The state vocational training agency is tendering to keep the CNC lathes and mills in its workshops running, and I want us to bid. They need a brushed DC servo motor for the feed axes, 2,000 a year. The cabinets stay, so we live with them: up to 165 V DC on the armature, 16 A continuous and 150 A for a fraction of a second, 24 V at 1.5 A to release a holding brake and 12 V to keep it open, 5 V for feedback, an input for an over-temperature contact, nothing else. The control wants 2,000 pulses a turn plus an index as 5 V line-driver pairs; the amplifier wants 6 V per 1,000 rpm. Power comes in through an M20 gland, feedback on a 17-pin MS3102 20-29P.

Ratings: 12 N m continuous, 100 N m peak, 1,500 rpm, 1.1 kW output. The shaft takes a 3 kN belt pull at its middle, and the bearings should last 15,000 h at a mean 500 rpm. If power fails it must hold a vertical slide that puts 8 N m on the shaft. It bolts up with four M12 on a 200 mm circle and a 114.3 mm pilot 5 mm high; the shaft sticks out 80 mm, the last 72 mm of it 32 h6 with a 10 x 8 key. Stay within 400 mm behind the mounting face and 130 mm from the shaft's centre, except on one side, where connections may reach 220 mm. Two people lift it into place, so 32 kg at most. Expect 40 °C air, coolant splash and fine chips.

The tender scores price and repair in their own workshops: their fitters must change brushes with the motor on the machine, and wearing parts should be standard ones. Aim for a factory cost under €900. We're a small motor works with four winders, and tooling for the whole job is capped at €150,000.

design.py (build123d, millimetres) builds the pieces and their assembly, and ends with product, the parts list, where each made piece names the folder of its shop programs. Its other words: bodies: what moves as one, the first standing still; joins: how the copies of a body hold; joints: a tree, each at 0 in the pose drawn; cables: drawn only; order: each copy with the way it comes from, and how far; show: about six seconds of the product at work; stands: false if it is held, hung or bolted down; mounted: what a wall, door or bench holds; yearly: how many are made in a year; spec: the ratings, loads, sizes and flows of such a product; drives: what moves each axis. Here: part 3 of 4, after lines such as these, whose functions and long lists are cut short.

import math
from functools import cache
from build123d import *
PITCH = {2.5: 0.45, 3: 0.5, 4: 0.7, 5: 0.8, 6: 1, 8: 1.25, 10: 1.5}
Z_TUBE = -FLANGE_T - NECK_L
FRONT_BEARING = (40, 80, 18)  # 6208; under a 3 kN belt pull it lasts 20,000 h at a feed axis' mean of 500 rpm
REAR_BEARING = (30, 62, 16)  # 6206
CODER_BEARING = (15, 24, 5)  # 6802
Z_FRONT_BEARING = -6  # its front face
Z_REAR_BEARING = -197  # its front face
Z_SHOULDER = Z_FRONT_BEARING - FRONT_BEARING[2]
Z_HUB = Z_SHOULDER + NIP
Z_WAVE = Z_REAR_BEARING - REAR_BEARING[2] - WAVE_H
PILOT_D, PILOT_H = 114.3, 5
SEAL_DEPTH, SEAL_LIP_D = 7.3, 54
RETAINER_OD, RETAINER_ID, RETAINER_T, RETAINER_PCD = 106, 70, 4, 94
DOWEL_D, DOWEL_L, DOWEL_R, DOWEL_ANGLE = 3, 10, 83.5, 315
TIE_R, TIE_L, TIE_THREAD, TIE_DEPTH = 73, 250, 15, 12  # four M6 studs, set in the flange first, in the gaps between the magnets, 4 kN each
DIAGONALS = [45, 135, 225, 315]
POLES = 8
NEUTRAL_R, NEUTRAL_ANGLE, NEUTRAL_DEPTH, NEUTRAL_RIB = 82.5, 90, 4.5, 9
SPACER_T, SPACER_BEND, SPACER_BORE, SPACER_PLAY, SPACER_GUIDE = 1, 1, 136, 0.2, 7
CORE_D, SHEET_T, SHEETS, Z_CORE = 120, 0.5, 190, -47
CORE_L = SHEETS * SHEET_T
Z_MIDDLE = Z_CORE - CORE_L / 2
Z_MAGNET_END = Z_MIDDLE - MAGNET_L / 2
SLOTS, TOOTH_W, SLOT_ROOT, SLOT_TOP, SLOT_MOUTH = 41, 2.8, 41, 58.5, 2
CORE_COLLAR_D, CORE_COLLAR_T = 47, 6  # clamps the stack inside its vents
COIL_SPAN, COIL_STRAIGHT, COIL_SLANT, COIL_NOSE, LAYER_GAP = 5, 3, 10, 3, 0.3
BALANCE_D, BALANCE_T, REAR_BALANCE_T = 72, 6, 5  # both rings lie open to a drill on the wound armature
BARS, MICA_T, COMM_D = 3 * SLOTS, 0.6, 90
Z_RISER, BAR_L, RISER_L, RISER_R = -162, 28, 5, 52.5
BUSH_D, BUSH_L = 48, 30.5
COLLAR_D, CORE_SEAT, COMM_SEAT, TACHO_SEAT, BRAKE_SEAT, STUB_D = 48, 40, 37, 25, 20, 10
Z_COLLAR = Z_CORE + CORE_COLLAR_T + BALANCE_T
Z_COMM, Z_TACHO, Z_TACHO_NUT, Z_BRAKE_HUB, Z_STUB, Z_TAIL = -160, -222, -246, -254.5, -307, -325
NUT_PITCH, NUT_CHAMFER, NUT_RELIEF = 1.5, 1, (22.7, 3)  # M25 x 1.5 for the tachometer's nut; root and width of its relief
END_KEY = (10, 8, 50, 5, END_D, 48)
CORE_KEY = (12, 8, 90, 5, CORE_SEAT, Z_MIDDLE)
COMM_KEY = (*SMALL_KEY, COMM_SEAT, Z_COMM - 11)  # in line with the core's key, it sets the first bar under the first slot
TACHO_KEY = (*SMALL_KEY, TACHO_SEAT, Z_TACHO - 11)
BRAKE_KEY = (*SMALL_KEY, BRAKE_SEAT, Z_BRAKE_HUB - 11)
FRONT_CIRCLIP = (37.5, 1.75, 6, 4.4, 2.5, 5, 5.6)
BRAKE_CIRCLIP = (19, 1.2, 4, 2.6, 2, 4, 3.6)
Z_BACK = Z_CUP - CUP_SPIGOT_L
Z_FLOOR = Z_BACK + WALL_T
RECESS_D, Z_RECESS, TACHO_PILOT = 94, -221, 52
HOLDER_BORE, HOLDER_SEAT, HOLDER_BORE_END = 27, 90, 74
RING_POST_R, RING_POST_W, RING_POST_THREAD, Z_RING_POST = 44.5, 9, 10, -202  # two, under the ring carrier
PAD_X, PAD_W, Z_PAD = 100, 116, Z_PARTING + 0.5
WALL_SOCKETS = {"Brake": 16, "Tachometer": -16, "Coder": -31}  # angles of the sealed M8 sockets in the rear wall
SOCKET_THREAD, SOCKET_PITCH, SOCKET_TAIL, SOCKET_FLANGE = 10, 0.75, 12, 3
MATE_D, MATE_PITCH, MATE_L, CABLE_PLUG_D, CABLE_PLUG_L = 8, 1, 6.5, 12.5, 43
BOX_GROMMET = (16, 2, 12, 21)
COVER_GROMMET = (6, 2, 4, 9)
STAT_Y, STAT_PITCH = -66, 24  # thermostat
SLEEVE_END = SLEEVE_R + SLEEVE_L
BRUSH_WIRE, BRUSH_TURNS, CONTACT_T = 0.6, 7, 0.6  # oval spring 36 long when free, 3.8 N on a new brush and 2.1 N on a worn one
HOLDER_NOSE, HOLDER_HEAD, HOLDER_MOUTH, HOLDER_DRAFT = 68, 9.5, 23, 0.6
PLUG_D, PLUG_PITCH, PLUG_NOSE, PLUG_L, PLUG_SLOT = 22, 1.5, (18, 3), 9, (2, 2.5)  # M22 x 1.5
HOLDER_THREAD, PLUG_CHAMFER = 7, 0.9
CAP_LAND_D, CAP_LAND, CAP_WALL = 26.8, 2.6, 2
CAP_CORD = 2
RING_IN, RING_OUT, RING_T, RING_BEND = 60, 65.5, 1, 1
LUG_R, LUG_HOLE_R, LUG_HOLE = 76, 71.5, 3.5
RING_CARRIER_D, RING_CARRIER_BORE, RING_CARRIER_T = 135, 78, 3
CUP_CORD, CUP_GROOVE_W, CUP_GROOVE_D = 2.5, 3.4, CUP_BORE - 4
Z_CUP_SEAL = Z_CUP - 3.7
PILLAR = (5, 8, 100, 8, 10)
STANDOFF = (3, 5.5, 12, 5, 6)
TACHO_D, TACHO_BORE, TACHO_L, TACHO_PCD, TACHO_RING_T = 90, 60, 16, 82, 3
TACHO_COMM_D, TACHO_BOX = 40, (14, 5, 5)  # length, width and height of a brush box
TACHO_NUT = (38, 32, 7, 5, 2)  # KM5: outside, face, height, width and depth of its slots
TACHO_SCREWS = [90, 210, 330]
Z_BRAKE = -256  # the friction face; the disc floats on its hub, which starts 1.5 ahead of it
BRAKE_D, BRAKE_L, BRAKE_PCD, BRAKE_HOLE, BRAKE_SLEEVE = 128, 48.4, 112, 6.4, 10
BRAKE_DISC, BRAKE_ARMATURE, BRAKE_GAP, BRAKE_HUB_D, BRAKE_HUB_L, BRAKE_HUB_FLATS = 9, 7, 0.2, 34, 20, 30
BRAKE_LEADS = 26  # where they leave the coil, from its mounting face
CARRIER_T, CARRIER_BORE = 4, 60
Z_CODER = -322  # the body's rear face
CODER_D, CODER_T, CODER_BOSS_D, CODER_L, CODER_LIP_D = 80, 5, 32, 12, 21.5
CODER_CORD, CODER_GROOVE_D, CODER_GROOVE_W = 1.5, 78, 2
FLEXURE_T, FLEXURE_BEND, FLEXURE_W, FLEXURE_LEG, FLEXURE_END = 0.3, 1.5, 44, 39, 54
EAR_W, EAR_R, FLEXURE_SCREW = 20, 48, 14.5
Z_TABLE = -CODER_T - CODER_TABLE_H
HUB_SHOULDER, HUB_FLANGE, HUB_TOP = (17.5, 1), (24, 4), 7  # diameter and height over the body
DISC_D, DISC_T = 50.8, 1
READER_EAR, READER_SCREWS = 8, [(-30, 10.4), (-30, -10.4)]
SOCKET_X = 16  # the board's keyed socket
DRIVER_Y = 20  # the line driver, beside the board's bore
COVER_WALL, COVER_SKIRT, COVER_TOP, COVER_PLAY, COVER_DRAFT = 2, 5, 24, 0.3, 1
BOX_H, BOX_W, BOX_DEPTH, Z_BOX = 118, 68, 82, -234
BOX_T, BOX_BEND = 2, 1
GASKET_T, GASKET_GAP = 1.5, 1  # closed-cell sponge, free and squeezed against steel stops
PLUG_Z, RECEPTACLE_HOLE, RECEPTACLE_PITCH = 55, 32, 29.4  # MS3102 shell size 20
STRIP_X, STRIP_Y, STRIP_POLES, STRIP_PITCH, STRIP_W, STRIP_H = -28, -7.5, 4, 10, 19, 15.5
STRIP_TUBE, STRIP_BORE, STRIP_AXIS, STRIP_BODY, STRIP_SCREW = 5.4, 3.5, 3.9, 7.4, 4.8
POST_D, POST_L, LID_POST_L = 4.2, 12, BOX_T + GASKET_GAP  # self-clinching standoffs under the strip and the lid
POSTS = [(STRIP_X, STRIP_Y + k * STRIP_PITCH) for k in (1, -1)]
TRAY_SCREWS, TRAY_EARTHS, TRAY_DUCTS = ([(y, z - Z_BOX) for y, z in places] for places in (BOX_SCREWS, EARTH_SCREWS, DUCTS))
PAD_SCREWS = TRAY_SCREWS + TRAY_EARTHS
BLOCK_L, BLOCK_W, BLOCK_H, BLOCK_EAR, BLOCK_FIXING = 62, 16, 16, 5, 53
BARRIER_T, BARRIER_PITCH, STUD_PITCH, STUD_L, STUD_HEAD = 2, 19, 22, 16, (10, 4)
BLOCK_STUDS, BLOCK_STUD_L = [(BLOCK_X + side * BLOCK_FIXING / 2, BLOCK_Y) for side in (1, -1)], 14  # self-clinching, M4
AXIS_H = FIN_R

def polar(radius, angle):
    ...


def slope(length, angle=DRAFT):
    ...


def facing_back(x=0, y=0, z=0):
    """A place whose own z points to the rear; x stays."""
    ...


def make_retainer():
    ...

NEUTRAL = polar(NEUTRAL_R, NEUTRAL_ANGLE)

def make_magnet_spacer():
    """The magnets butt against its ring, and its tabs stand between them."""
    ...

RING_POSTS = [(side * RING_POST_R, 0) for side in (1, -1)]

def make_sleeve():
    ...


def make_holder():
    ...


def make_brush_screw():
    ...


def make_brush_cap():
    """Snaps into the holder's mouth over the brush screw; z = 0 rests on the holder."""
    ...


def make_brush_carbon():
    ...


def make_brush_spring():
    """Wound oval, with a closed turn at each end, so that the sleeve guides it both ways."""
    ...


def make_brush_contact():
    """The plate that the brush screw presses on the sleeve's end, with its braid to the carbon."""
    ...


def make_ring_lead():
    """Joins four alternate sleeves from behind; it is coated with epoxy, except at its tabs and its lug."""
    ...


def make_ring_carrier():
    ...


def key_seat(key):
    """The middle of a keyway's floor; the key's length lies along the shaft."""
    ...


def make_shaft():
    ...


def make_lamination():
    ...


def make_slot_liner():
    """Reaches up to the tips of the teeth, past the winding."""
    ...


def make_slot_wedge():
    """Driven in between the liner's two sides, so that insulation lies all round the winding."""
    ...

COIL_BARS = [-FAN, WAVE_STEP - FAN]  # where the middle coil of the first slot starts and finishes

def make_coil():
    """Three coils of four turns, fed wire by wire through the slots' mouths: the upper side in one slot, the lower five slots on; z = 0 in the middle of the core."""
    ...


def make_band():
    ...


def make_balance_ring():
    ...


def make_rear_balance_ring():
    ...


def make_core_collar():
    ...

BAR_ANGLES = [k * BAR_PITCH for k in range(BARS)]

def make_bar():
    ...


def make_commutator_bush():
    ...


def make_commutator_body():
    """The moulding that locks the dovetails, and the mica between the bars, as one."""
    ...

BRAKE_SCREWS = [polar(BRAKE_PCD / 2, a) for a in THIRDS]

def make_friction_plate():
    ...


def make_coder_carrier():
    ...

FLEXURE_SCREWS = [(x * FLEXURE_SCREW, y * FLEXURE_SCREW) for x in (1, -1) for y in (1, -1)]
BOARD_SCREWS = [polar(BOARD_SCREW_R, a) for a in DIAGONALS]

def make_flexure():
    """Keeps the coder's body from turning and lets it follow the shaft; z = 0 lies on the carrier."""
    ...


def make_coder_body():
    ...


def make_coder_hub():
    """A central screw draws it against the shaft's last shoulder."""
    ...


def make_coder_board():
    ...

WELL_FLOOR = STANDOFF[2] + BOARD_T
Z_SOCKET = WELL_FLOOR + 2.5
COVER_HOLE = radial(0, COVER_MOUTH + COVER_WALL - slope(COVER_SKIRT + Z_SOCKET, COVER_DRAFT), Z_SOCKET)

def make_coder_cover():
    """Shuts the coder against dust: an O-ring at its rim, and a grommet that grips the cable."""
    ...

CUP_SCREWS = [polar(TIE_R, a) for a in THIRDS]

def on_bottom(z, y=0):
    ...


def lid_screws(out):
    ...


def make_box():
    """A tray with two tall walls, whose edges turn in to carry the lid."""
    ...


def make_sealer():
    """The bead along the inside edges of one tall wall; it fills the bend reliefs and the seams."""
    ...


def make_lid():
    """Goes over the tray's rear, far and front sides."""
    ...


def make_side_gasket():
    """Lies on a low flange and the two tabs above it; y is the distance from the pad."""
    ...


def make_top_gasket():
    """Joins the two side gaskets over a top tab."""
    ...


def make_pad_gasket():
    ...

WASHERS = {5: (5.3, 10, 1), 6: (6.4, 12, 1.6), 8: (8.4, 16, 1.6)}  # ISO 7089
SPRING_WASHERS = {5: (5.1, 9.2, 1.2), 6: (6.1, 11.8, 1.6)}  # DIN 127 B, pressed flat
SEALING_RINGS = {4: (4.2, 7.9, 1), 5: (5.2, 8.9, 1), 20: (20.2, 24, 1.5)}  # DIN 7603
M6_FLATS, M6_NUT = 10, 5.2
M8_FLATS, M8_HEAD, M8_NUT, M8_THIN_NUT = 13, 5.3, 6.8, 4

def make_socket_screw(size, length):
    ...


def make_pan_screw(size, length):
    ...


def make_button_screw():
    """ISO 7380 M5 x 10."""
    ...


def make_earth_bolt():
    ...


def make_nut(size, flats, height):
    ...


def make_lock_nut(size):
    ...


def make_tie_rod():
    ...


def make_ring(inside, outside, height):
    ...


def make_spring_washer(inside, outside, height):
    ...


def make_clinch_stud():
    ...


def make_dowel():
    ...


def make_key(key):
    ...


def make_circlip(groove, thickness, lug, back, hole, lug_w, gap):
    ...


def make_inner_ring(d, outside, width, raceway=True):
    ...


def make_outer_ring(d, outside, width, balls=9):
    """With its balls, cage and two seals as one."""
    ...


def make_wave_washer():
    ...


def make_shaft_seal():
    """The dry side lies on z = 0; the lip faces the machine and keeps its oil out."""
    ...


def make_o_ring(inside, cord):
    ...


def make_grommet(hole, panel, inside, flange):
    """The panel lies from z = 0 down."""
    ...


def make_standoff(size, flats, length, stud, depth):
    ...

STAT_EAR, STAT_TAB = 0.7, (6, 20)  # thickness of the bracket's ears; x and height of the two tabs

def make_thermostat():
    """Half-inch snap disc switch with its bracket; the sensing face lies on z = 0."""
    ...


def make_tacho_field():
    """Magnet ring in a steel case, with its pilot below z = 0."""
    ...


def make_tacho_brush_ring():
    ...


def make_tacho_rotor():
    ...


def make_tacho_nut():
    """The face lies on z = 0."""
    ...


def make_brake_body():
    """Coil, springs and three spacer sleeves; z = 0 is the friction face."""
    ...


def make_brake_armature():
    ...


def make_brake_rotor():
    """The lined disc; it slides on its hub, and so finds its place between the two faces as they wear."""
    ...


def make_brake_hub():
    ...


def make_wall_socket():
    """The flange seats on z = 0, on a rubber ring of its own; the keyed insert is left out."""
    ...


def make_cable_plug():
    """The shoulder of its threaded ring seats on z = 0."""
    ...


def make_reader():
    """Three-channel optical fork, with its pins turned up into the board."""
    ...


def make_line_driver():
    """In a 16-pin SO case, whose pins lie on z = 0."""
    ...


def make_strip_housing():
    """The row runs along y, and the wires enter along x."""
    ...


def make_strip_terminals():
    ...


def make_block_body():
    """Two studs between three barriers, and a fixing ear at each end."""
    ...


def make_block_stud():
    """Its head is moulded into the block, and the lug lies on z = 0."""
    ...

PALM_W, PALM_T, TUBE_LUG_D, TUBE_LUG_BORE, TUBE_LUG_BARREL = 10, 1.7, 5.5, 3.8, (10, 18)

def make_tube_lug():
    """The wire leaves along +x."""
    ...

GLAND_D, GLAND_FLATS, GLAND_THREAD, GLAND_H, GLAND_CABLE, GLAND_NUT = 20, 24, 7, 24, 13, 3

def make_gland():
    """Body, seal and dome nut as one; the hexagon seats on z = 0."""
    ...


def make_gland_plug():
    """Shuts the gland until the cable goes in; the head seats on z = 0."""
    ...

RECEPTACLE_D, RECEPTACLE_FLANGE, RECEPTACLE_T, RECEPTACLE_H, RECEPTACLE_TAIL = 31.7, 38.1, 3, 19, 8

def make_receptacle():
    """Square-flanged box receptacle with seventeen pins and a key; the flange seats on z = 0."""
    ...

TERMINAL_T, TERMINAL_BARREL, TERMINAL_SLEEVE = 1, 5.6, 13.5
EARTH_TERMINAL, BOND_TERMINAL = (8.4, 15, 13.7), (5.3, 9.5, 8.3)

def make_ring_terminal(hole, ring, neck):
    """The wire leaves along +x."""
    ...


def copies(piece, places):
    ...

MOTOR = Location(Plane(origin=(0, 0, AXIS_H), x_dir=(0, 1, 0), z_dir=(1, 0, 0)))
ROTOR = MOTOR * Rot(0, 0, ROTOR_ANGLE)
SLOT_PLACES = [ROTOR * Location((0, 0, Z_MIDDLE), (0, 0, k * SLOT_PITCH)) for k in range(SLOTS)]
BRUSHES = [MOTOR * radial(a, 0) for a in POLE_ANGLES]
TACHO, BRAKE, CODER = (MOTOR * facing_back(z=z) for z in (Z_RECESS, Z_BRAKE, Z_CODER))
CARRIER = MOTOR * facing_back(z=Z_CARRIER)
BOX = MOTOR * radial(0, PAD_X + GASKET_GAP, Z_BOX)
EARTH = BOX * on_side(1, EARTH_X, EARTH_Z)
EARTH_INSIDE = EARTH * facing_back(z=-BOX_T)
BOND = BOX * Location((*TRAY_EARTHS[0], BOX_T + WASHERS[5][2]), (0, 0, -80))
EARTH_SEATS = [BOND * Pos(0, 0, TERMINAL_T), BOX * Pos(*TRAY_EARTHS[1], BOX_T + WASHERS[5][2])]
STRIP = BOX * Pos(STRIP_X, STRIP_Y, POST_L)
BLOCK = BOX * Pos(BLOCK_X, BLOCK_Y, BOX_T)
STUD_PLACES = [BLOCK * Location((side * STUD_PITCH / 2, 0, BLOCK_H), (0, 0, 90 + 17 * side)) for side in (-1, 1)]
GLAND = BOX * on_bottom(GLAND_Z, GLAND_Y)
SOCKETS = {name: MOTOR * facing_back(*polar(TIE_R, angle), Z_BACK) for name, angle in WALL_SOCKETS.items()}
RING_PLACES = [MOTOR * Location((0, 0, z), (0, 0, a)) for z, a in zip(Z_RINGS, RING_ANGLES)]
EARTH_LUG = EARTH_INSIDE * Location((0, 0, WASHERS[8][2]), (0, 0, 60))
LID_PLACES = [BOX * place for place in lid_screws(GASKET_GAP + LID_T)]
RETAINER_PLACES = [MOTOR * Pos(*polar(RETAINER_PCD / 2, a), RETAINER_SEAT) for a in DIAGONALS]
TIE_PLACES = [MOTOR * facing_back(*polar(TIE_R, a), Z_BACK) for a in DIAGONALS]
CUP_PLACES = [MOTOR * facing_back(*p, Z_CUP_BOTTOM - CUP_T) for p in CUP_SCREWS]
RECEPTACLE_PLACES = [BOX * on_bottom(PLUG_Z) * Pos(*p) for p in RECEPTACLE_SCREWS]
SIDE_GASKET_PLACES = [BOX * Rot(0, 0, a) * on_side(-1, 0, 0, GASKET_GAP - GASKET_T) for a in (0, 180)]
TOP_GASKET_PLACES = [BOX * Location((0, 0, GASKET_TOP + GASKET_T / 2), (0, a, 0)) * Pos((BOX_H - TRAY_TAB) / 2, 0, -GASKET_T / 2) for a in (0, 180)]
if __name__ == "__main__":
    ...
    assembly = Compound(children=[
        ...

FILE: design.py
        MOTOR * Pos(0, 0, Z_MAGNET_END - SPACER_T) * make_magnet_spacer(),  # Magnet spacer-1
        *copies(make_dowel(), [MOTOR * Pos(*polar(DOWEL_R, DOWEL_ANGLE), Z_TUBE - DOWEL_L / 2), MOTOR * Pos(*NEUTRAL, Z_MAGNET_END + NEUTRAL_DEPTH - DOWEL_L)]),  # Dowel
        *copies(make_tie_rod(), [MOTOR * Pos(*polar(TIE_R, a), Z_HUB + TIE_DEPTH) for a in DIAGONALS]),  # Tie rod
        *copies(make_ring(*WASHERS[6]), TIE_PLACES),  # Tie washer
        *copies(make_lock_nut(6), [place * Pos(0, 0, WASHERS[6][2]) for place in TIE_PLACES]),  # Tie nut
        MOTOR * Pos(0, 0, Z_SHOULDER) * make_outer_ring(*FRONT_BEARING),  # Front bearing outer ring-1
        ROTOR * Pos(0, 0, Z_SHOULDER) * make_inner_ring(*FRONT_BEARING),  # Front bearing inner ring-1
        ROTOR * Pos(0, 0, Z_FRONT_BEARING) * make_circlip(*FRONT_CIRCLIP),  # Front circlip-1
        MOTOR * Pos(0, 0, Z_SHOULDER - RETAINER_T) * make_retainer(),  # Bearing retainer-1
        *copies(make_ring(*SEALING_RINGS[4]), RETAINER_PLACES),  # Retainer sealing ring
        *copies(make_socket_screw(4, 25), [place * Pos(0, 0, SEALING_RINGS[4][2]) for place in RETAINER_PLACES]),  # Retainer screw
        MOTOR * Pos(0, 0, PILOT_H - SEAL_DEPTH) * make_shaft_seal(),  # Shaft seal-1
        MOTOR * facing_back(z=Z_REAR_BEARING) * make_outer_ring(*REAR_BEARING),  # Rear bearing outer ring-1
        ROTOR * facing_back(z=Z_REAR_BEARING) * make_inner_ring(*REAR_BEARING),  # Rear bearing inner ring-1
        MOTOR * Pos(0, 0, Z_WAVE) * make_wave_washer(),  # Wave washer-1
        ROTOR * make_shaft(),  # Shaft-1
        ROTOR * key_seat(END_KEY) * make_key(END_KEY),  # Shaft key-1
        ROTOR * key_seat(CORE_KEY) * make_key(CORE_KEY),  # Core key-1
        ROTOR * key_seat(COMM_KEY) * make_key(COMM_KEY),  # Commutator key-1
        ROTOR * key_seat(TACHO_KEY) * make_key(TACHO_KEY),  # Tachometer key-1
        ROTOR * key_seat(BRAKE_KEY) * make_key(BRAKE_KEY),  # Brake key-1
        ROTOR * Pos(0, 0, Z_COLLAR - BALANCE_T) * make_balance_ring(),  # Balance ring-1
        ROTOR * Pos(0, 0, Z_COMM - BUSH_L - REAR_BALANCE_T) * make_rear_balance_ring(),  # Rear balance ring-1
        *copies(make_core_collar(), [ROTOR * Pos(0, 0, z) for z in (Z_CORE, Z_CORE - CORE_L - CORE_COLLAR_T)]),  # Core collar
        *copies(make_lamination(), [ROTOR * Pos(0, 0, Z_CORE - SHEET_T * (k + 1)) for k in range(SHEETS)]),  # Lamination
        *copies(make_slot_liner(), SLOT_PLACES),  # Slot liner
        *copies(make_coil(), SLOT_PLACES),  # Coil
        *copies(make_slot_wedge(), SLOT_PLACES),  # Slot wedge
        *copies(make_band(), [ROTOR * Pos(0, 0, Z_MIDDLE + way * (CORE_L / 2 + COIL_STRAIGHT + COIL_NOSE + COIL_SLANT / 2)) for way in (1, -1)]),  # End-turn band
        ROTOR * Pos(0, 0, Z_COMM - BUSH_L) * make_commutator_bush(),  # Commutator bush-1
        *copies(make_bar(), [ROTOR * Location((0, 0, Z_RISER), (0, 0, a)) for a in BAR_ANGLES]),  # Commutator bar
        ROTOR * Pos(0, 0, Z_RISER) * make_commutator_body(),  # Commutator body-1
        *copies(make_sleeve(), BRUSHES),  # Brush sleeve
        *copies(make_holder(), BRUSHES),  # Brush holder
        *copies(make_brush_carbon(), BRUSHES),  # Brush carbon
        *copies(make_brush_spring(), BRUSHES),  # Brush spring
        *copies(make_brush_contact(), BRUSHES),  # Brush contact
        *copies(make_brush_screw(), [place * Pos(0, 0, SLEEVE_END + CONTACT_T) for place in BRUSHES]),  # Brush screw
        *copies(make_o_ring(CAP_LAND_D - 0.4, CAP_CORD), [place * Pos(0, 0, HOLDER_SEAT + HOLDER_HEAD + CAP_LAND / 2) for place in BRUSHES]),  # Cap O-ring
        *copies(make_brush_cap(), [place * Pos(0, 0, HOLDER_SEAT + HOLDER_HEAD) for place in BRUSHES]),  # Brush cap
        *copies(make_ring_lead(), RING_PLACES),  # Ring lead
        MOTOR * Pos(0, 0, Z_RING_POST) * make_ring_carrier(),  # Ring carrier-1
        *copies(make_pan_screw(4, 10), [MOTOR * Pos(*p, Z_RING_POST + RING_CARRIER_T) for p in RING_POSTS]),  # Ring carrier screw
        MOTOR * Pos(0, STAT_Y, Z_FLOOR) * make_thermostat(),  # Thermostat-1
        *copies(make_pan_screw(3, 6), [MOTOR * Pos(side * STAT_PITCH / 2, STAT_Y, Z_FLOOR + STAT_EAR) for side in (1, -1)]),  # Thermostat screw
        SOCKETS["Brake"] * make_wall_socket(),  # Brake socket-1
        SOCKETS["Tachometer"] * make_wall_socket(),  # Tachometer socket-1
        SOCKETS["Coder"] * make_wall_socket(),  # Coder socket-1
        SOCKETS["Brake"] * Pos(0, 0, SOCKET_FLANGE) * make_cable_plug(),  # Brake plug-1
        SOCKETS["Tachometer"] * Pos(0, 0, SOCKET_FLANGE) * make_cable_plug(),  # Tachometer plug-1
        SOCKETS["Coder"] * Pos(0, 0, SOCKET_FLANGE) * make_cable_plug(),  # Coder plug-1
        TACHO * make_tacho_field(),  # Tachometer field-1
        TACHO * make_tacho_brush_ring(),  # Tachometer brush ring-1
        ROTOR * facing_back(z=Z_TACHO) * make_tacho_rotor(),  # Tachometer rotor-1
        ROTOR * facing_back(z=Z_TACHO_NUT) * make_tacho_nut(),  # Tachometer nut-1
        *copies(make_socket_screw(4, 25), [TACHO * Pos(*polar(TACHO_PCD / 2, -a), TACHO_L + TACHO_RING_T) for a in TACHO_SCREWS]),  # Tachometer screw
        MOTOR * facing_back(z=Z_BACK) * make_friction_plate(),  # Friction plate-1
        BRAKE * make_brake_body(),  # Brake body-1
        BRAKE * make_brake_armature(),  # Brake armature plate-1
        ROTOR * facing_back(z=Z_BRAKE) * make_brake_rotor(),  # Brake rotor-1
        ROTOR * facing_back(z=Z_BRAKE_HUB) * make_brake_hub(),  # Brake hub-1
        ROTOR * facing_back(z=Z_BRAKE_HUB - BRAKE_HUB_L) * make_circlip(*BRAKE_CIRCLIP),  # Brake circlip-1
        CARRIER * make_coder_carrier(),  # Coder carrier-1
        *copies(make_socket_screw(6, 70), [CARRIER * Pos(*p, CARRIER_T) for p in BRAKE_SCREWS]),  # Brake screw
        CARRIER * Pos(0, 0, CARRIER_T) * make_flexure(),  # Coder flexure-1
        *copies(make_pan_screw(3, 4), [*[CODER * facing_back(*p, Z_TABLE - FLEXURE_T) for p in FLEXURE_SCREWS], *[CARRIER * Pos(0, y, CARRIER_T + FLEXURE_T) for y in (EAR_R, -EAR_R)]]),  # Flexure screw
        CODER * make_coder_body(),  # Coder body-1
        *copies(make_outer_ring(*CODER_BEARING, balls=0), [CODER * Pos(0, 0, -k * CODER_BEARING[2]) for k in (2, 1)]),  # Coder bearing outer ring
        *copies(make_inner_ring(*CODER_BEARING, raceway=False), [CODER * Pos(0, 0, -k * CODER_BEARING[2]) for k in (2, 1)]),  # Coder bearing inner ring
        CODER * make_coder_hub(),  # Coder hub-1
        CODER * Pos(0, 0, HUB_FLANGE[1]) * make_ring(CODER_BEARING[0], DISC_D, DISC_T),  # Code disc-1
        CODER * Pos(0, 0, HUB_TOP) * make_socket_screw(4, 12),  # Hub screw-1
        CODER * make_reader(),  # Optical reader-1
        *copies(make_pan_screw(2.5, 12), [CODER * Pos(*p, READER_EAR) for p in READER_SCREWS]),  # Reader screw
        *copies(make_standoff(*STANDOFF), [CODER * Pos(*p) for p in BOARD_SCREWS]),  # Board standoff
        CODER * Pos(0, 0, STANDOFF[2]) * make_coder_board(),  # Coder board-1
        CODER * Pos(0, DRIVER_Y, WELL_FLOOR) * make_line_driver(),  # Line driver-1
        CODER * make_coder_cover(),  # Coder cover-1
        CODER * Pos(0, 0, -CODER_T / 2) * make_o_ring(CODER_GROOVE_D, CODER_CORD),  # Coder O-ring-1
        CODER * COVER_HOLE * make_grommet(*COVER_GROMMET),  # Cover grommet-1
        *copies(make_pan_screw(3, 8), [CODER * Pos(*p, WELL_FLOOR + COVER_WALL) for p in BOARD_SCREWS]),  # Cover screw
        *copies(make_standoff(*PILLAR), [MOTOR * facing_back(*p, Z_BACK) for p in CUP_SCREWS]),  # Cup pillar
        MOTOR * Pos(0, 0, Z_CUP_SEAL) * make_o_ring(CUP_GROOVE_D - 0.6, CUP_CORD),  # Cup O-ring-1
        *copies(make_ring(*SEALING_RINGS[5]), CUP_PLACES),  # Cup sealing ring
        *copies(make_button_screw(), [place * Pos(0, 0, SEALING_RINGS[5][2]) for place in CUP_PLACES]),  # Cup screw
        BOX * Pos(0, 0, -GASKET_GAP) * make_pad_gasket(),  # Pad gasket-1
        *copies(make_ring(*WASHERS[5]), [BOX * Pos(*p, -GASKET_GAP) for p in PAD_SCREWS]),  # Box spacer
        BOX * make_box(),  # Terminal box-1
        *copies(make_sealer(), [BOX, BOX * Rot(0, 0, 180)]),  # Seam sealer
        *copies(make_grommet(*BOX_GROMMET), [BOX * Pos(*p, BOX_T) for p in TRAY_DUCTS]),  # Box grommet
        *copies(make_ring(*WASHERS[5]), [BOX * Pos(*p, BOX_T) for p in PAD_SCREWS]),  # Box washer
        *copies(make_pan_screw(5, 12), [BOX * Pos(*p, BOX_T + WASHERS[5][2]) for p in TRAY_SCREWS]),  # Box screw
        BOND * make_ring_terminal(*BOND_TERMINAL),  # Bonding terminal-1
        *copies(make_ring(*WASHERS[5]), EARTH_SEATS),  # Frame earth washer
        *copies(make_spring_washer(*SPRING_WASHERS[5]), [place * Pos(0, 0, WASHERS[5][2]) for place in EARTH_SEATS]),  # Frame earth spring washer
        *copies(make_pan_screw(5, 16), [place * Pos(0, 0, WASHERS[5][2] + SPRING_WASHERS[5][2]) for place in EARTH_SEATS]),  # Frame earth screw
        *copies(make_clinch_stud(), [BOX * Pos(*p) for p in BLOCK_STUDS]),  # Block fixing stud
        BLOCK * make_block_body(),  # Armature block-1
        *copies(make_block_stud(), STUD_PLACES),  # Armature stud
        *copies(make_lock_nut(4), [BOX * Pos(*p, BOX_T + BLOCK_EAR) for p in BLOCK_STUDS]),  # Block nut
        *copies(make_tube_lug(), STUD_PLACES),  # Armature lug
        *copies(make_ring(*WASHERS[6]), [place * Pos(0, 0, PALM_T) for place in STUD_PLACES]),  # Armature washer
        *copies(make_spring_washer(*SPRING_WASHERS[6]), [place * Pos(0, 0, PALM_T + WASHERS[6][2]) for place in STUD_PLACES]),  # Armature spring washer
        *copies(make_nut(6, M6_FLATS, M6_NUT), [place * Pos(0, 0, PALM_T + WASHERS[6][2] + SPRING_WASHERS[6][2]) for place in STUD_PLACES]),  # Armature nut
        *copies(make_ring(3, POST_D, POST_L), [BOX * Pos(*p) for p in POSTS]),  # Strip post
        STRIP * make_strip_housing(),  # Terminal strip housing-1
        STRIP * make_strip_terminals(),  # Terminal strip terminals-1
        *copies(make_pan_screw(3, 12), [BOX * Pos(*p, POST_L + STRIP_BODY) for p in POSTS]),  # Strip screw
        GLAND * make_ring(*SEALING_RINGS[GLAND_D]),  # Gland sealing ring-1
        GLAND * Pos(0, 0, SEALING_RINGS[GLAND_D][2]) * make_gland(),  # Cable gland-1
        GLAND * Pos(0, 0, SEALING_RINGS[GLAND_D][2] + GLAND_H) * make_gland_plug(),  # Gland plug-1
        GLAND * facing_back(z=-BOX_T) * make_nut(GLAND_D, GLAND_FLATS, GLAND_NUT),  # Gland locknut-1
        BOX * on_bottom(PLUG_Z) * make_receptacle(),  # Feedback receptacle-1
        *copies(make_pan_screw(3, 10), [place * Pos(0, 0, RECEPTACLE_T) for place in RECEPTACLE_PLACES]),  # Receptacle screw
        *copies(make_lock_nut(3), [place * facing_back(z=-BOX_T) for place in RECEPTACLE_PLACES]),  # Receptacle nut
        EARTH_LUG * Pos(0, 0, TERMINAL_T) * make_earth_bolt(),  # Earth bolt-1
        EARTH_LUG * make_ring_terminal(*EARTH_TERMINAL),  # Earth terminal-1
        *copies(make_ring(*WASHERS[8]), [EARTH_INSIDE, *[EARTH * Pos(0, 0, M8_THIN_NUT + k * WASHERS[8][2]) for k in (0, 1)]]),  # Earth washer
        EARTH * make_nut(8, M8_FLATS, M8_THIN_NUT),  # Earth locknut-1
        EARTH * Pos(0, 0, M8_THIN_NUT + 2 * WASHERS[8][2]) * make_nut(8, M8_FLATS, M8_NUT),  # Earth nut-1
        *copies(make_ring(3, POST_D, LID_POST_L), [BOX * place for place in lid_screws(-BOX_T)]),  # Lid post
        *copies(make_side_gasket(), SIDE_GASKET_PLACES),  # Side gasket

        *copies(make_top_gasket(), TOP_GASKET_PLACES),  # Top gasket
        BOX * make_lid(),  # Box lid-1
        *copies(make_pan_screw(3, 5), LID_PLACES),  # Lid screw
    ])


# ---------------------------------------------------------------- the product
FRONT, REAR, PAD_SIDE, INBOARD, BELOW, ABOVE = [1, 0, 0], [-1, 0, 0], [0, 1, 0], [0, -1, 0], [0, 0, -1], [0, 0, 1]


def named(name, count, first=1):
    return [f"{name}-{k}" for k in range(first, count + 1)]


def point(place, at=(0, 0, 0)):
    return [round(v, 3) for v in (place * Pos(*at)).position]


def heading(place, way=(0, 0, 1)):
    return [round(v, 6) for v in ((place * Pos(*way)).position - place.position).normalized()]


KEY_SIDE = heading(ROTOR, (1, 0, 0))


def made(folder, material, finish, **more):
    return {"folder": folder, "material": material, "finish": finish, **more}


def bought(name, material, finish, grams, **more):
    return {"bought": name, "material": material, "finish": finish, "grams": grams, **more}


def thread(male, size, first, last, pitch=None):
    return {"male": male, "d": size, "pitch": pitch or PITCH[size], "from": [0, 0, first], "to": [0, 0, last]}


def standoff_threads(size, flats, length, stud, depth):
    return [thread(True, size, 0, -stud), thread(False, size, length, length - depth)]


def put(names, way=None, travel=30, **more):
    return {"put": [names] if isinstance(names, str) else names, **({"from": way, "travel": travel} if way else {}), **more}


def each(name, places, travel):
    """Every copy comes in along its own place's z."""
    return [put(f"{name}-{k}", heading(place), travel) for k, place in enumerate(places, 1)]


def group(name, *steps):
    return {"group": name, "steps": list(steps)}


def lead(d, finish, *corners):
    """A cable in straight runs, with each corner rounded to three diameters."""
    corners = [Vector(corner) for corner in corners]
    runs = [(b - a).normalized() for a, b in zip(corners, corners[1:])]
    through = [(corners[0], runs[0])]
    for corner, before, after in zip(corners[1:], runs, runs[1:]):
        reach = slope(3 * d, before.get_angle(after) / 2)
        through += [(corner - before * reach, before), (corner + after * reach, after)]
    through.append((corners[-1], runs[-1]))
    return {"d": d, "finish": finish, "through": [["frame", [round(v, 3) for v in at], [round(v, 6) for v in way]] for at, way in through]}


def round_axis(radius, angle, z):
    return point(MOTOR, (*polar(radius, angle), z))


def down_duct(lane, top, x):
    """Straight through the signal duct: from a height in the box to this x in the brush room; lane is the offset from the duct's middle."""
    across, along = (a + b for a, b in zip(TRAY_DUCTS[1], lane))
    return [point(BOX, (across, along, z)) for z in (top, x - PAD_X - GASKET_GAP)]


def from_strip(pole, reach):
    """Out of a terminal; pole 1 is at the front."""
    y = ((STRIP_POLES + 1) / 2 - pole) * STRIP_PITCH
    return [point(STRIP, (x, y, STRIP_AXIS)) for x in (STRIP_SCREW + 1, STRIP_W / 2 + reach)]


def from_receptacle(y, lane, x):
    return [point(BOX, (RECEPTACLE_TAIL + 4 - BOX_H / 2, y, PLUG_Z)), *down_duct(lane, PLUG_Z, x)]


def into_socket(name, z, side=0):
    """From this z in the brush room."""
    return [point(SOCKETS[name], (side, 0, at)) for at in (Z_BACK - z, -SOCKET_TAIL)]


def from_plug(name, reach, side=0):
    return [point(SOCKETS[name], (side, 0, Z_BACK - z)) for z in (Z_PLUG_END, Z_PLUG_END - reach)]


def armature_lead(pole, finish, run, x, *way):
    """From its stud through the power duct to this x, round behind the ring carrier, and forward into the ring's lug."""
    lug = STUD_PLACES[pole - 1]
    over_duct = lug * Pos(run, 0, TUBE_LUG_D / 2)
    down = x - PAD_X - GASKET_GAP - BOX_T - BLOCK_H - TUBE_LUG_D / 2
    ring = [point(RING_PLACES[pole - 1], (LUG_HOLE_R, 0, z)) for z in (-18, RING_T)]
    return lead(4.5, finish, point(lug, (TUBE_LUG_BARREL[0] + 4, 0, TUBE_LUG_D / 2)), point(over_duct), point(over_duct, (0, 0, down)), *way, *ring)


def thermostat_lead(side, rise, *way):
    tab = [point(MOTOR, (side * STAT_TAB[0], STAT_Y, Z_FLOOR + STAT_TAB[1] + z)) for z in (rise, 0)]
    return lead(1.6, "white rubber", *way, *tab)


def brake_lead(side):
    """From the plug back to the coil."""
    angle, z = WALL_SOCKETS["Brake"] + 13 + side, Z_BRAKE - BRAKE_LEADS
    first, bend = from_plug("Brake", 8 + side, side)
    return lead(1.8, "blue rubber", first, bend, round_axis(TIE_R + side, angle, z - 16.5 - side), round_axis(TIE_R + side, angle, z), round_axis(BRAKE_D / 2, angle, z))


def lug_mouth(place, terminal, reach):
    return [point(place, (terminal[2] + TERMINAL_SLEEVE + x, 0, TERMINAL_BARREL / 2)) for x in (-1, reach)]


STRIP_LEVEL = POST_L + STRIP_AXIS
Z_PLUG_END = Z_BACK - SOCKET_FLANGE - CABLE_PLUG_L + MATE_L
Z_TACHO_LEAD = Z_RECESS - TACHO_L - TACHO_RING_T - 3.5
PAINT, ZINC = "black paint", "zinc steel"
BEARING_STEEL = "bearing steel 100Cr6"
BRAKE_NAME = "spring-applied holding brake with a floating disc on a keyed hub, 16 N m, 24 V, bore 20, 128 x 48.4"
TACHO_NAME = "hollow-shaft DC tachometer generator, 6 V per 1000 rpm, keyed bore 25, 90 x 24"
COMMUTATOR_NAME = "moulded mica commutator, 123 bars with forked risers, 90 x 28, keyed bore 37, class H"
BLOCK_NAME = "stud terminal block, 2 poles, M6, 600 V, 125 A"
BRUSH_NAME = "motor carbon brush 5 x 17 x 22, electrographite, with 3.8 N oval spring and cap"
STRIP_NAME = "screw terminal strip, 4 poles at 10 mm, 4 mm2, 450 V, 32 A"
GLAND_NAME = "brass cable gland M20 x 1.5, cable 7 to 13 mm, IP68"
FRONT_BEARING_NAME = "deep-groove ball bearing 6208-2RS, 40 x 80 x 18"
REAR_BEARING_NAME = "deep-groove ball bearing 6206-2RS, 30 x 62 x 16"
BRUSH_PARTS = ("Brush carbon", "Brush spring", "Brush contact")
SOCKET_THREADS = [thread(True, SOCKET_THREAD, 0, -SOCKET_TAIL, SOCKET_PITCH), thread(False, MATE_D, SOCKET_FLANGE, SOCKET_FLANGE - MATE_L - 0.5, MATE_PITCH)]
SOCKET_PINS = {"Brake": "3 pins, 60 V, 3 A", "Tachometer": "4 pins, 30 V, 3 A", "Coder": "8 pins, 30 V, 1.5 A"}
RING_SLEEVES = [(ring, f"Brush sleeve-{k}") for first, ring in enumerate(named("Ring lead", 2), 1) for k in range(first, POLES + 1, 2)]
SHAFT_KEYS = [f"{name} key-1" for name in ("Shaft", "Core", "Commutator", "Tachometer", "Brake")]
PRESSED_ON = ["Front bearing inner ring-1", "Rear bearing inner ring-1", "Balance ring-1", "Rear balance ring-1", *named("Core collar", 2), "Commutator bush-1"]
LOCKED = [(named("Tie rod", 4), "Flange-1"), (named("Retainer screw", 4), "Bearing retainer-1"), (["Hub screw-1", "Tachometer nut-1"], "Shaft-1"),
          ([*named("Thermostat screw", 2), *named("Ring carrier screw", 2), *named("Tachometer screw", 3), *named("Brake screw", 3), *named("Cup pillar", 3), *named("Box screw", 4),
            *[f"{name} socket-1" for name in WALL_SOCKETS]], "Brush housing-1"),
          ([*named("Flexure screw", 4), *named("Reader screw", 2), *named("Board standoff", 4)], "Coder body-1"), (named("Flexure screw", 6, 5), "Coder carrier-1")]

product = {
    "name": "Permanent-magnet DC servo motor, 12 N m",
    "yearly": 2000,
    "pieces": {
        "Flange": made("flange", "aluminium A356", PAINT),
        "Stator tube": made("stator_tube", "mild steel S235", PAINT),
        "Brush housing": made("brush_housing", "aluminium A356", PAINT),
        "Rear cup": made("rear_cup", "steel DC01", PAINT),
        "Rating plate": made("rating_plate", "aluminium 1050-H14", "aluminium"),
        "Bearing retainer": made("bearing_retainer", "structural steel S355", ZINC),
        "Shaft": made("shaft", "steel C45", "steel"),
        "Balance ring": made("balance_ring", "structural steel S355", "steel"),
        "Rear balance ring": made("rear_balance_ring", "structural steel S355", "steel"),
        "Core collar": made("core_collar", "structural steel S355", "steel"),
        "Magnet spacer": made("magnet_spacer", "aluminium 5052-H32", "aluminium"),
        "Lamination": made("lamination", "electrical steel M400-50A", "steel"),
        "Slot liner": made("slot_liner", "PET", "white plastic"),  # fleece-faced polyester film, class F
        "Slot wedge": made("slot_wedge", "phenolic laminate", "brown plastic"),  # a glass-fabric grade, class F
        "Brush sleeve": made("brush_sleeve", "brass C260", "brass"),
        "Brush holder": made("brush_holder", "bakelite", "black plastic", threads=[thread(False, PLUG_D, HOLDER_SEAT, HOLDER_SEAT - HOLDER_THREAD, PLUG_PITCH)]),
        "Brush screw": made("brush_screw", "bakelite", "black plastic", threads=[thread(True, PLUG_D, PLUG_NOSE[1], PLUG_L, PLUG_PITCH)]),
        "Brush cap": made("brush_cap", "PA6", "black plastic"),
        "Ring lead": made("ring_lead", "copper", "#a8402c paint"),
        "Ring carrier": made("ring_carrier", "phenolic laminate", "brown plastic"),
        "Friction plate": made("friction_plate", "steel C45", "steel"),
        "Coder carrier": made("coder_carrier", "aluminium 5052-H32", "aluminium"),
        "Coder flexure": made("coder_flexure", "stainless spring steel 301", "stainless steel"),
        "Coder body": made("coder_body", "aluminium 6061-T6", "aluminium"),
        "Coder hub": made("coder_hub", "stainless steel 303", "stainless steel"),
        "Coder board": made("coder_board", "FR4", "green plastic"),
        "Coder cover": made("coder_cover", "PBT-GF30", "dark grey plastic"),
        "Terminal box": made("terminal_box", "steel DC01", PAINT),
        "Box lid": made("box_lid", "steel DC01", PAINT),
        "Side gasket": made("side_gasket", "foam", "black rubber"),
        "Top gasket": made("top_gasket", "foam", "black rubber"),
        "Pad gasket": made("pad_gasket", "foam", "black rubber"),
        "Seam sealer": bought("paintable polyurethane seam sealer", "rubber", "black rubber", 1.5),  # cured polyurethane
        **{f"{end} joint bead": bought("paintable polyurethane seam sealer, brushed round the tube", "rubber", "black rubber", 2.3) for end in ("Front", "Rear")},
        "Magnet": bought("sintered ferrite arc magnet Y33H-2, 420 mT, 320 kA/m, radii 60.75 and 79.95, 32 deg, 110 long", "ferrite", "dark grey plastic", 402),
        "Coil": bought("enamelled copper winding wire 1.32 mm, class F, 12 turns", "copper", "copper", 47),
        "Commutator bush": bought(COMMUTATOR_NAME, "structural steel S355", "steel", 172),
        "Commutator bar": bought(COMMUTATOR_NAME, "copper", "copper", 3.6),
        "Commutator body": bought(COMMUTATOR_NAME, "bakelite", "brown plastic", 150),  # glass-filled phenolic and mica
        "End-turn band": bought("resin-impregnated glass banding tape 10 x 0.3, class F, 5 turns", "glass fibre", "#c9a25a plastic", 10),
        "Front bearing outer ring": bought(FRONT_BEARING_NAME, BEARING_STEEL, "steel", 260),
        "Front bearing inner ring": bought(FRONT_BEARING_NAME, BEARING_STEEL, "steel", 110),
        "Rear bearing outer ring": bought(REAR_BEARING_NAME, BEARING_STEEL, "steel", 140),
        "Rear bearing inner ring": bought(REAR_BEARING_NAME, BEARING_STEEL, "steel", 60),
        "Coder bearing outer ring": {"bought": "BEARING 6802"},
        "Coder bearing inner ring": {"bought": "BEARING 6802"},
        "Shaft seal": bought("rotary shaft seal 40 x 62 x 7, type A, nbr", "rubber NBR", "black rubber", 27.1),
        "Wave washer": bought("wave spring washer for bearing 6206, 61.6 x 52.3 x 0.7, 120 N", "spring steel", "blackened steel", 4.6, flexible=True),
        "Front circlip": bought("shaft circlip DIN 471 40 x 1.75, groove 37.5 x 1.85", "spring steel", "blackened steel", 6, flexible=True),
        "Brake circlip": bought("shaft circlip DIN 471 20 x 1.2, groove 19 x 1.3", "spring steel", "blackened steel", 1.3, flexible=True),
        "Shaft key": bought("parallel key DIN6885 A 10 x 8 x 50, steel C45", "steel C45", "steel", 30),
        "Core key": bought("parallel key DIN6885 A 12 x 8 x 90, steel C45", "steel C45", "steel", 65),
        **{f"{name} key": bought("parallel key DIN6885 A 6 x 6 x 14, steel C45", "steel C45", "steel", 3.6) for name in ("Commutator", "Tachometer", "Brake")},
        "Dowel": {"bought": "ISO2338 3x10"},
        "Tie rod": {"bought": f"ROD M6x{TIE_L}"},
        "Tie washer": {"bought": "ISO7089 M6"},
        "Tie nut": {"bought": "ISO7040 M6"},
        "Retainer sealing ring": bought("flat sealing ring DIN 7603 4 x 8 x 1, copper, for M4", "copper", "copper", 0.3),
        "Retainer screw": {"bought": "ISO4762 M4x25"},
        "Brush carbon": bought(BRUSH_NAME, "graphite", "dark grey plastic", 3.1),
        "Brush spring": bought(BRUSH_NAME, "spring steel", "steel", 0.7, flexible=True),
        "Brush contact": bought(BRUSH_NAME, "brass C260", "brass", 1),
        "Cap O-ring": {"bought": "ORING 26x2"},
        "Cup O-ring": {"bought": "ORING 165x2.5"},
        "Coder O-ring": {"bought": "ORING 78x1.5"},
        "Ring carrier screw": {"bought": "ISO7045 M4x10"},
        "Thermostat": bought("half-inch snap-disc thermostat with bracket, 85 C, opens when hot, 10 A", "bakelite", "aluminium", 6),
        "Thermostat screw": {"bought": "ISO7045 M3x6"},
        **{f"{name} socket": bought(f"sealed panel socket M8 A, {pins}, shielded, 125 C, with flying leads", "brass C360", "nickel", 6, threads=SOCKET_THREADS) for name, pins in SOCKET_PINS.items()},
        **{f"{name} plug": bought(f"cable plug M8 A, {pins}, shielded, 125 C, straight", "PBT-GF30", "black plastic", 6, threads=[thread(True, MATE_D, 0, -MATE_L, MATE_PITCH)])
           for name, pins in SOCKET_PINS.items()},
        "Box grommet": bought("rubber grommet for a 16 mm hole, 16 x 12, 2 mm panel", "rubber", "black rubber", 1.44),
        "Cover grommet": bought("rubber grommet for a 6 mm hole, 6 x 4, 2 mm panel", "rubber", "black rubber", 0.3),
        "Tachometer field": bought(TACHO_NAME, "mild steel S235", ZINC, 400),
        "Tachometer brush ring": bought(TACHO_NAME, "bakelite", "brown plastic", 30),
        "Tachometer rotor": bought(TACHO_NAME, "copper", "copper", 230),  # iron core, winding and commutator as one
        "Tachometer nut": bought("slotted lock nut KM5, M25 x 1.5, 38 x 7", "steel C45", "steel", 25, threads=[thread(False, TACHO_SEAT, 0, TACHO_NUT[2], NUT_PITCH)]),
        "Tachometer screw": {"bought": "ISO4762 M4x25"},
        "Brake body": bought(BRAKE_NAME, "mild steel S235", ZINC, 1718),
        "Brake armature plate": bought(BRAKE_NAME, "steel C45", "blackened steel", 626),
        "Brake rotor": bought(BRAKE_NAME, "aluminium 6061-T6", "brown plastic", 180),  # disc and linings as one
        "Brake hub": bought(BRAKE_NAME, "steel C45", "steel", 75),
        "Brake screw": {"bought": "ISO4762 M6x70"},
        "Flexure screw": {"bought": "ISO7045 M3x4"},
        "Code disc": bought("glass code disc 50.8 x 15 x 1, 2000 lines and index", "glass", "clear", 4.6),
        "Optical reader": bought("optical encoder module, 3 channels, 2000 lines, 5 V 60 mA", "PC", "black plastic", 4),
        "Line driver": bought("quad RS-422 line driver, 5 V, SO-16, 125 C", "bakelite", "black plastic", 0.15),
        "Hub screw": {"bought": "ISO4762 M4x12"},
        "Reader screw": {"bought": "ISO7045 M2.5x12"},
        "Board standoff": bought("male-female hexagon standoff M3 x 12 + 5, 5.5 across flats, brass", "brass C360", "brass", 2.5, threads=standoff_threads(*STANDOFF)),
        "Cover screw": {"bought": "ISO7045 M3x8"},
        "Cup pillar": bought("male-female hexagon standoff M5 x 100 + 8, 8 across flats, steel", "free-cutting steel 11SMnPb30", ZINC, 43, threads=standoff_threads(*PILLAR)),
        "Cup sealing ring": bought("flat sealing ring DIN 7603 5 x 9 x 1, copper, for M5", "copper", "copper", 0.4),
        "Cup screw": {"bought": "ISO7380 M5x10", "finish": "blackened steel"},
        "Box spacer": {"bought": "ISO7089 M5"},
        "Box washer": {"bought": "ISO7089 M5"},
        "Box screw": {"bought": "ISO7045 M5x12"},
        "Frame earth screw": {"bought": "ISO7045 M5x16"},
        "Frame earth washer": {"bought": "ISO7089 M5"},
        "Frame earth spring washer": bought("spring lock washer M5, DIN 127 B, 5.1 x 9.2 x 1.2", "spring steel", ZINC, 0.36),
        "Block fixing stud": {"bought": f"STUD M4x{BLOCK_STUD_L}"},
        "Block nut": {"bought": "ISO10511 M4"},
        "Armature block": bought(BLOCK_NAME, "bakelite", "black plastic", 20),
        "Armature stud": bought(BLOCK_NAME, "brass C360", "nickel", 6.5, threads=[thread(True, 6, 0, STUD_L)]),
        "Armature lug": bought("bare ring terminal 6 mm2, M6", "copper", "tin", 2.1),
        "Armature washer": {"bought": "ISO7089 M6"},
        "Armature spring washer": bought("spring lock washer M6, DIN 127 B, 6.1 x 11.8 x 1.6", "spring steel", ZINC, 0.86),
        "Armature nut": {"bought": "ISO4032 M6"},
        "Bonding terminal": bought("insulated ring terminal 5.3 x 9.5 for 4-6 mm2 wire", "copper", "yellow plastic", 1.6),
        "Strip post": {"bought": "STANDOFF M3x12"},
        "Terminal strip housing": bought(STRIP_NAME, "PA6", "white plastic", 6),
        "Terminal strip terminals": bought(STRIP_NAME, "brass C360", "brass", 9.4),
        "Strip screw": {"bought": "ISO7045 M3x12"},
        "Gland sealing ring": bought("flat sealing ring DIN 7603 20 x 24 x 1.5, copper, for M20", "copper", "copper", 1.76),
        "Cable gland": bought(GLAND_NAME, "brass C360", "nickel", 47, threads=[thread(True, GLAND_D, 0, -GLAND_THREAD, 1.5)]),
        "Gland plug": bought("blanking plug 13 x 15 for a cable gland", "PA6", "black plastic", 2.6),
        "Gland locknut": bought("brass locknut M20 x 1.5 for a cable gland", "brass C360", "nickel", 3.6, threads=[thread(False, GLAND_D, 0, GLAND_NUT, 1.5)]),
        "Feedback receptacle": bought("box receptacle MS3102 20-29P, 17 crimp pins, keyed, 13 A", "aluminium 6061-T6", "#4b5238 paint", 40),
        "Receptacle screw": {"bought": "ISO7045 M3x10"},
        "Receptacle nut": {"bought": "ISO10511 M3"},
        "Earth bolt": {"bought": "ISO4017 M8x20", "finish": "brass"},
        "Earth washer": {"bought": "ISO7089 M8", "finish": "brass"},
        "Earth locknut": {"bought": "ISO4035 M8", "finish": "blackened steel"},
        "Earth terminal": bought("crimp ring terminal M8, yellow, 4-6 mm2", "copper", "yellow plastic", 2.4),
        "Earth nut": {"bought": "ISO4032 M8", "finish": "brass"},
        "Lid post": {"bought": "STANDOFF M3x3"},
        "Lid screw": {"bought": "ISO7045 M3x5", "finish": "blackened steel"},
    },
    "bodies": {
        "frame": [],
        "rotor": ["Shaft-1", *SHAFT_KEYS, *PRESSED_ON, "Front circlip-1", "Brake circlip-1",
                  *named("Lamination", SHEETS), *named("Slot liner", SLOTS), *named("Coil", SLOTS), *named("Slot wedge", SLOTS), *named("End-turn band", 2),
                  "Commutator body-1", *named("Commutator bar", BARS), "Tachometer rotor-1", "Tachometer nut-1", "Brake hub-1", "Brake rotor-1",
                  "Coder hub-1", "Code disc-1", "Hub screw-1", *named("Coder bearing inner ring", 2)],
    },
    "joins": [
        *[[part, "Stator tube-1", "glue"] for part in (*named("Magnet", POLES), "Magnet spacer-1", "Rating plate-1", "Front joint bead-1", "Rear joint bead-1")],
        ["Dowel-1", "Flange-1", "press"],
        ["Dowel-2", "Stator tube-1", "press"],
        ["Shaft seal-1", "Flange-1", "press"],
        *[[part, "Shaft-1", "press"] for part in PRESSED_ON + SHAFT_KEYS],
        # retaining compound for 180 C; it takes up the stack's play on its key, since the torque reverses
        *[[sheet, "Shaft-1", "glue"] for sheet in named("Lamination", SHEETS)],
        # each wave coil ends 31 bars on from its start, where the next one starts, so that the 123 make one closed ring; the solder melts at 300 C
        *[[f"Coil-{k + 1}", f"Commutator bar-{(3 * k + bar + j) % BARS + 1}", "solder"] for k in range(SLOTS) for bar in COIL_BARS for j in (-1, 0, 1)],
        *[[f"{part}-{k}", f"Coil-{k}", "glue"] for part in ("Slot liner", "Slot wedge") for k in range(1, SLOTS + 1)],  # the baked varnish
        *[[band, "Coil-1", "tie"] for band in named("End-turn band", 2)],  # each band goes round all the coils
        *[[f"Brush holder-{k}", f"Brush sleeve-{k}", "overmould"] for k in range(1, POLES + 1)],
        *[[holder, "Brush housing-1", "glue"] for holder in named("Brush holder", POLES)],
        *[[f"Brush cap-{k}", f"Brush holder-{k}", "snap"] for k in range(1, POLES + 1)],
        *[[ring, sleeve, "solder"] for ring, sleeve in RING_SLEEVES],  # with an iron, from the open front of the housing
        *[[ring, "Ring carrier-1", "glue"] for ring in named("Ring lead", 2)],
        *[[ring, "Coder hub-1", "glue"] for ring in named("Coder bearing inner ring", 2)],
        *[[ring, "Coder body-1", "glue"] for ring in named("Coder bearing outer ring", 2)],
        ["Code disc-1", "Coder hub-1", "glue"],
        ["Optical reader-1", "Coder board-1", "solder"],
        ["Line driver-1", "Coder board-1", "solder"],
        *[[post, "Terminal box-1", "press"] for post in (*named("Strip post", 2), *named("Block fixing stud", 2), *named("Lid post", len(LID_PLACES)))],
        ["Gland plug-1", "Cable gland-1", "press"],  # the dome nut squeezes the gland's seal round it
        *[[bead, "Terminal box-1", "glue"] for bead in named("Seam sealer", 2)],
        *[[part, "Terminal box-1", "glue"] for part in ("Feedback receptacle-1", "Earth locknut-1")],  # bedded in the same sealer
        *[[gasket, "Terminal box-1", "glue"] for gasket in (*named("Side gasket", 2), *named("Top gasket", 2))],  # self-adhesive
        # thread-locking compound that a spanner undoes, which also seals the thread; the screws of covers and of the strip have a nylon locking patch instead
        *[[screw, nut, "glue"] for screws, nut in LOCKED for screw in screws],
    ],
    "joints": [{"name": "shaft", "type": "hinge", "on": "frame", "moves": "rotor", "at": [0, 0, AXIS_H], "axis": FRONT}],
    "drives": [{"joint": "shaft", "by": ["Magnet-1", f"Lamination-{SHEETS // 2}"], "rated": 12, "peak": 100, "speed": 9000, "brake": True}],
    # The amplifier, its fuses, its contactor and the stop button stand in the machine's cabinet; the stop cuts the armature and the brake's supply, so the brake closes.
    # The machine's own power cable takes the place of the gland's plug; its cores end on the block's studs, the free side of the strip and the free frame earth screw.
    # Armature: amplifier, to 165 V DC, 14.5 A (135 A for a moment), on the two M6 studs; 6 mm2 leads, in a duct of their own, to the ring leads, four brushes on each.
    # The amplifier's I2t trip guards the winding against a jam: it allows 135 A for 0.7 s, 40 A for 10 s and 14.5 A for good.
    # Thermostat: the control's 24 V input, 10 mA, on strip poles 1 and 2; against slow overload and hot air, it opens with the housing at 85 C, as the winding nears 155 C.
    # Brake: the cabinet's 24 V DC brake output with its varistor, 1.25 A, on strip poles 3 and 4; it holds the brake open on 12 V, which keeps the closed cup under 100 C.
    # Closed, its 16 N m holds a vertical axis of up to 8 N m.
    # Pulse coder: the control's 5 V, 0.15 A; supply and the A, B and index pairs on receptacle pins A to H and the screen on J, to the board's keyed socket.
    # Tachometer: gives 6 V per 1000 rpm to the amplifier's speed input, on receptacle pins K and L, with the screen on M.
    # Brake, tachometer and coder each plug into a sealed socket of their own in the housing's rear wall, which keeps the brushes' dust out of the cup.
    # The sockets' leads are in the housing before it is closed, and their crimp pins push into the receptacle.
    # Earth: the power cable's earth core has one frame earth screw to itself; a lead joins the other to the M8 stud, whose outer nut takes the machine's bonding strap.
    # The faces under earth fittings, spacers, posts and pillars are masked from paint.
    "cables": [
        armature_lead(1, "red rubber", 36, 61, round_axis(61, 52, -229), round_axis(63, 85, -224)),
        armature_lead(2, "black rubber", 31.5, 68),
        thermostat_lead(1, 7, from_strip(1, 0)[0], *down_duct((1, -4.4), STRIP_LEVEL, 61), round_axis(63, -45, -225)),
        thermostat_lead(-1, 10, *from_strip(2, 8.8), *down_duct((2.8, -3.3), STRIP_LEVEL + 1, 59), round_axis(60, -45, -224)),
        lead(1.8, "blue rubber", *from_strip(3, 6.5), point(BOX, (-8, -2, STRIP_LEVEL + 3)), *down_duct((4.4, -0.5), STRIP_LEVEL + 4, 74), point(MOTOR, (71, 2, -231)), *into_socket("Brake", -232, 1)),
        lead(1.8, "blue rubber", *from_strip(4, 9), *down_duct((3.9, 1.8), STRIP_LEVEL + 10, 71), point(MOTOR, (69, 2, -229)), *into_socket("Brake", -231, -1)),
        brake_lead(1),
        brake_lead(-1),
        lead(4, "grey rubber", *from_receptacle(4, (-1.3, 3.2), 66), *into_socket("Coder", -221)),
        lead(4, "grey rubber", *from_plug("Coder", Z_PLUG_END - Z_CODER + Z_SOCKET), *[point(CODER, (x, 0, Z_SOCKET)) for x in (62, SOCKET_X + 6)]),
        lead(3, "grey rubber", *from_receptacle(-4, (-3.7, -1.2), 82), *into_socket("Tachometer", -224)),
        lead(3, "grey rubber", *from_plug("Tachometer", 12), *[round_axis(r, 0, z) for r, z in ((TIE_R, Z_PLUG_END - 12), (TIE_R, Z_TACHO_LEAD), (TACHO_COMM_D / 2 + TACHO_BOX[0], Z_TACHO_LEAD))]),
        lead(3.6, "green rubber", *lug_mouth(EARTH_LUG, EARTH_TERMINAL, 15), point(BOX, (38, -12, 48)), *lug_mouth(BOND, BOND_TERMINAL, 12)[::-1]),
    ],
    "order": [
        # armature
        put("Shaft-1"),
        put("Balance ring-1", REAR, 300),
        put("Core collar-1", REAR, 300),
        put("Core key-1", KEY_SIDE),
        group("core", put("Lamination-1"), *[put(sheet, REAR, 2) for sheet in named("Lamination", SHEETS, 2)], put(named("Slot liner", SLOTS), FRONT, CORE_L + 10)),
        put("@core", REAR, 290),
        put("Core collar-2", REAR, 200),
        put("Commutator key-1", KEY_SIDE),
        put(["Commutator bush-1", "Commutator body-1", *named("Commutator bar", BARS)], REAR, 180),
        put("Rear balance ring-1", REAR, 150),
        *[put(coil, in_place="wound") for coil in named("Coil", SLOTS)],
        put(named("Slot wedge", SLOTS), FRONT, CORE_L + 20),
        put(named("End-turn band", 2), in_place="wound"),
        put(["Rear bearing inner ring-1", "Rear bearing outer ring-1"], REAR, 140),
        put("Tachometer key-1", KEY_SIDE),
        # drive end
        group("drive end", put("Flange-1"), put(["Front bearing outer ring-1", "Front bearing inner ring-1"], REAR), put("Bearing retainer-1", REAR),
              put(named("Retainer sealing ring", 4), FRONT), put(named("Retainer screw", 4), FRONT, 40), put("Dowel-1", REAR)),
        put("@drive end", FRONT, 120),
        put("Front circlip-1", FRONT, 100),
        put("Shaft seal-1", FRONT, 100),
        put("Shaft key-1", KEY_SIDE),
        put(named("Tie rod", 4), REAR, 40),  # by a stud driver with a depth stop
        # stator and brush housing
        group("stator", put("Stator tube-1"), put("Dowel-2", REAR), put("Magnet spacer-1", REAR), put(named("Magnet", POLES), FRONT, 140)),
        put("@stator", REAR, 320),
        group("ring leads", put("Ring carrier-1"), put("Ring lead-1", FRONT), put("Ring lead-2", REAR)),
        *[group(f"holder {k}", put(f"Brush sleeve-{k}"), put(f"Brush holder-{k}", heading(place))) for k, place in enumerate(BRUSHES, 1)],
        group("brush end", put("Brush housing-1"), put("Thermostat-1", FRONT, 100), put(named("Thermostat screw", 2), FRONT, 100), put([f"{name} socket-1" for name in WALL_SOCKETS], REAR),
              put("@ring leads", FRONT, 60), put(named("Ring carrier screw", 2), FRONT, 60),
              *[put(f"@holder {k}", heading(place), 70) for k, place in enumerate(BRUSHES, 1)], put("Wave washer-1", FRONT, 70)),
        put("@brush end", REAR, 190),  # with all its leads already on, and out through the pad
        put(named("Tie washer", 4), REAR),
        put(named("Tie nut", 4), REAR),
        put(["Front joint bead-1", "Rear joint bead-1"], in_place="poured"),
        *[put([f"{part}-{k}" for part in BRUSH_PARTS], heading(place), 70) for k, place in enumerate(BRUSHES, 1)],
        *each("Brush screw", BRUSHES, 30),
        *each("Cap O-ring", BRUSHES, 30),
        *each("Brush cap", BRUSHES, 30),
        # tachometer, brake and pulse coder
        put(["Tachometer rotor-1", "Tachometer field-1", "Tachometer brush ring-1"], REAR, 120),
        put(named("Tachometer screw", 3), REAR, 40),
        put("Tachometer nut-1", REAR, 90),
        put("Friction plate-1", REAR, 90),
        put("Brake key-1", KEY_SIDE),
        put(["Brake hub-1", "Brake rotor-1", "Brake armature plate-1", "Brake body-1"], REAR, 80),
        put("Brake circlip-1", REAR, 60),
        put("Coder carrier-1", REAR, 40),
        put(named("Brake screw", 3), REAR, 80),
        group("board", put("Coder board-1"), put("Line driver-1", REAR)),
        group("coder", put("Coder body-1"), put("Coder O-ring-1", REAR), put("Coder flexure-1", FRONT), put(named("Flexure screw", 4), FRONT),
              *[put([f"Coder bearing outer ring-{k}", f"Coder bearing inner ring-{k}"], REAR) for k in (1, 2)],
              put("Coder hub-1", REAR), put("Code disc-1", REAR), put("Optical reader-1", INBOARD), put(named("Reader screw", 2), REAR),
              put(named("Board standoff", 4), REAR), put("@board", REAR)),
        put("@coder", REAR, 40),
        put("Hub screw-1", REAR),
        put(named("Flexure screw", 6, 5), REAR),
        group("cover", put("Coder cover-1"), put("Cover grommet-1", PAD_SIDE, 10)),
        put("@cover", REAR, 40),
        put(named("Cover screw", 4), REAR),
        put([f"{name} plug-1" for name in WALL_SOCKETS], REAR),
        put(named("Cup pillar", 3), REAR),
        put("Cup O-ring-1", REAR, 120),
        put("Rear cup-1", REAR, 120),
        put(named("Cup sealing ring", 3), REAR),
        put(named("Cup screw", 3), REAR),
        # terminal box
        put("Pad gasket-1", PAD_SIDE),
        put(named("Box spacer", len(PAD_SCREWS)), PAD_SIDE),
        group("box", put("Terminal box-1"), put(named("Strip post", 2), INBOARD), put(named("Block fixing stud", 2), INBOARD),
              *[put(f"Lid post-{k}", heading(place, (0, 0, -1)), 4) for k, place in enumerate(LID_PLACES, 1)],
              put(named("Seam sealer", 2), in_place="poured"), put(named("Box grommet", 2), PAD_SIDE),
              put("Gland sealing ring-1", BELOW), put("Cable gland-1", BELOW), put("Gland locknut-1", ABOVE, 12), put("Gland plug-1", BELOW),
              put("Feedback receptacle-1", BELOW), put(named("Receptacle screw", 4), BELOW), put(named("Receptacle nut", 4), ABOVE, 12)),
        put("@box", PAD_SIDE),
        put(named("Box washer", len(PAD_SCREWS)), PAD_SIDE, 90),
        put(named("Box screw", 4), PAD_SIDE, 100),
        put("Bonding terminal-1", PAD_SIDE, 90),
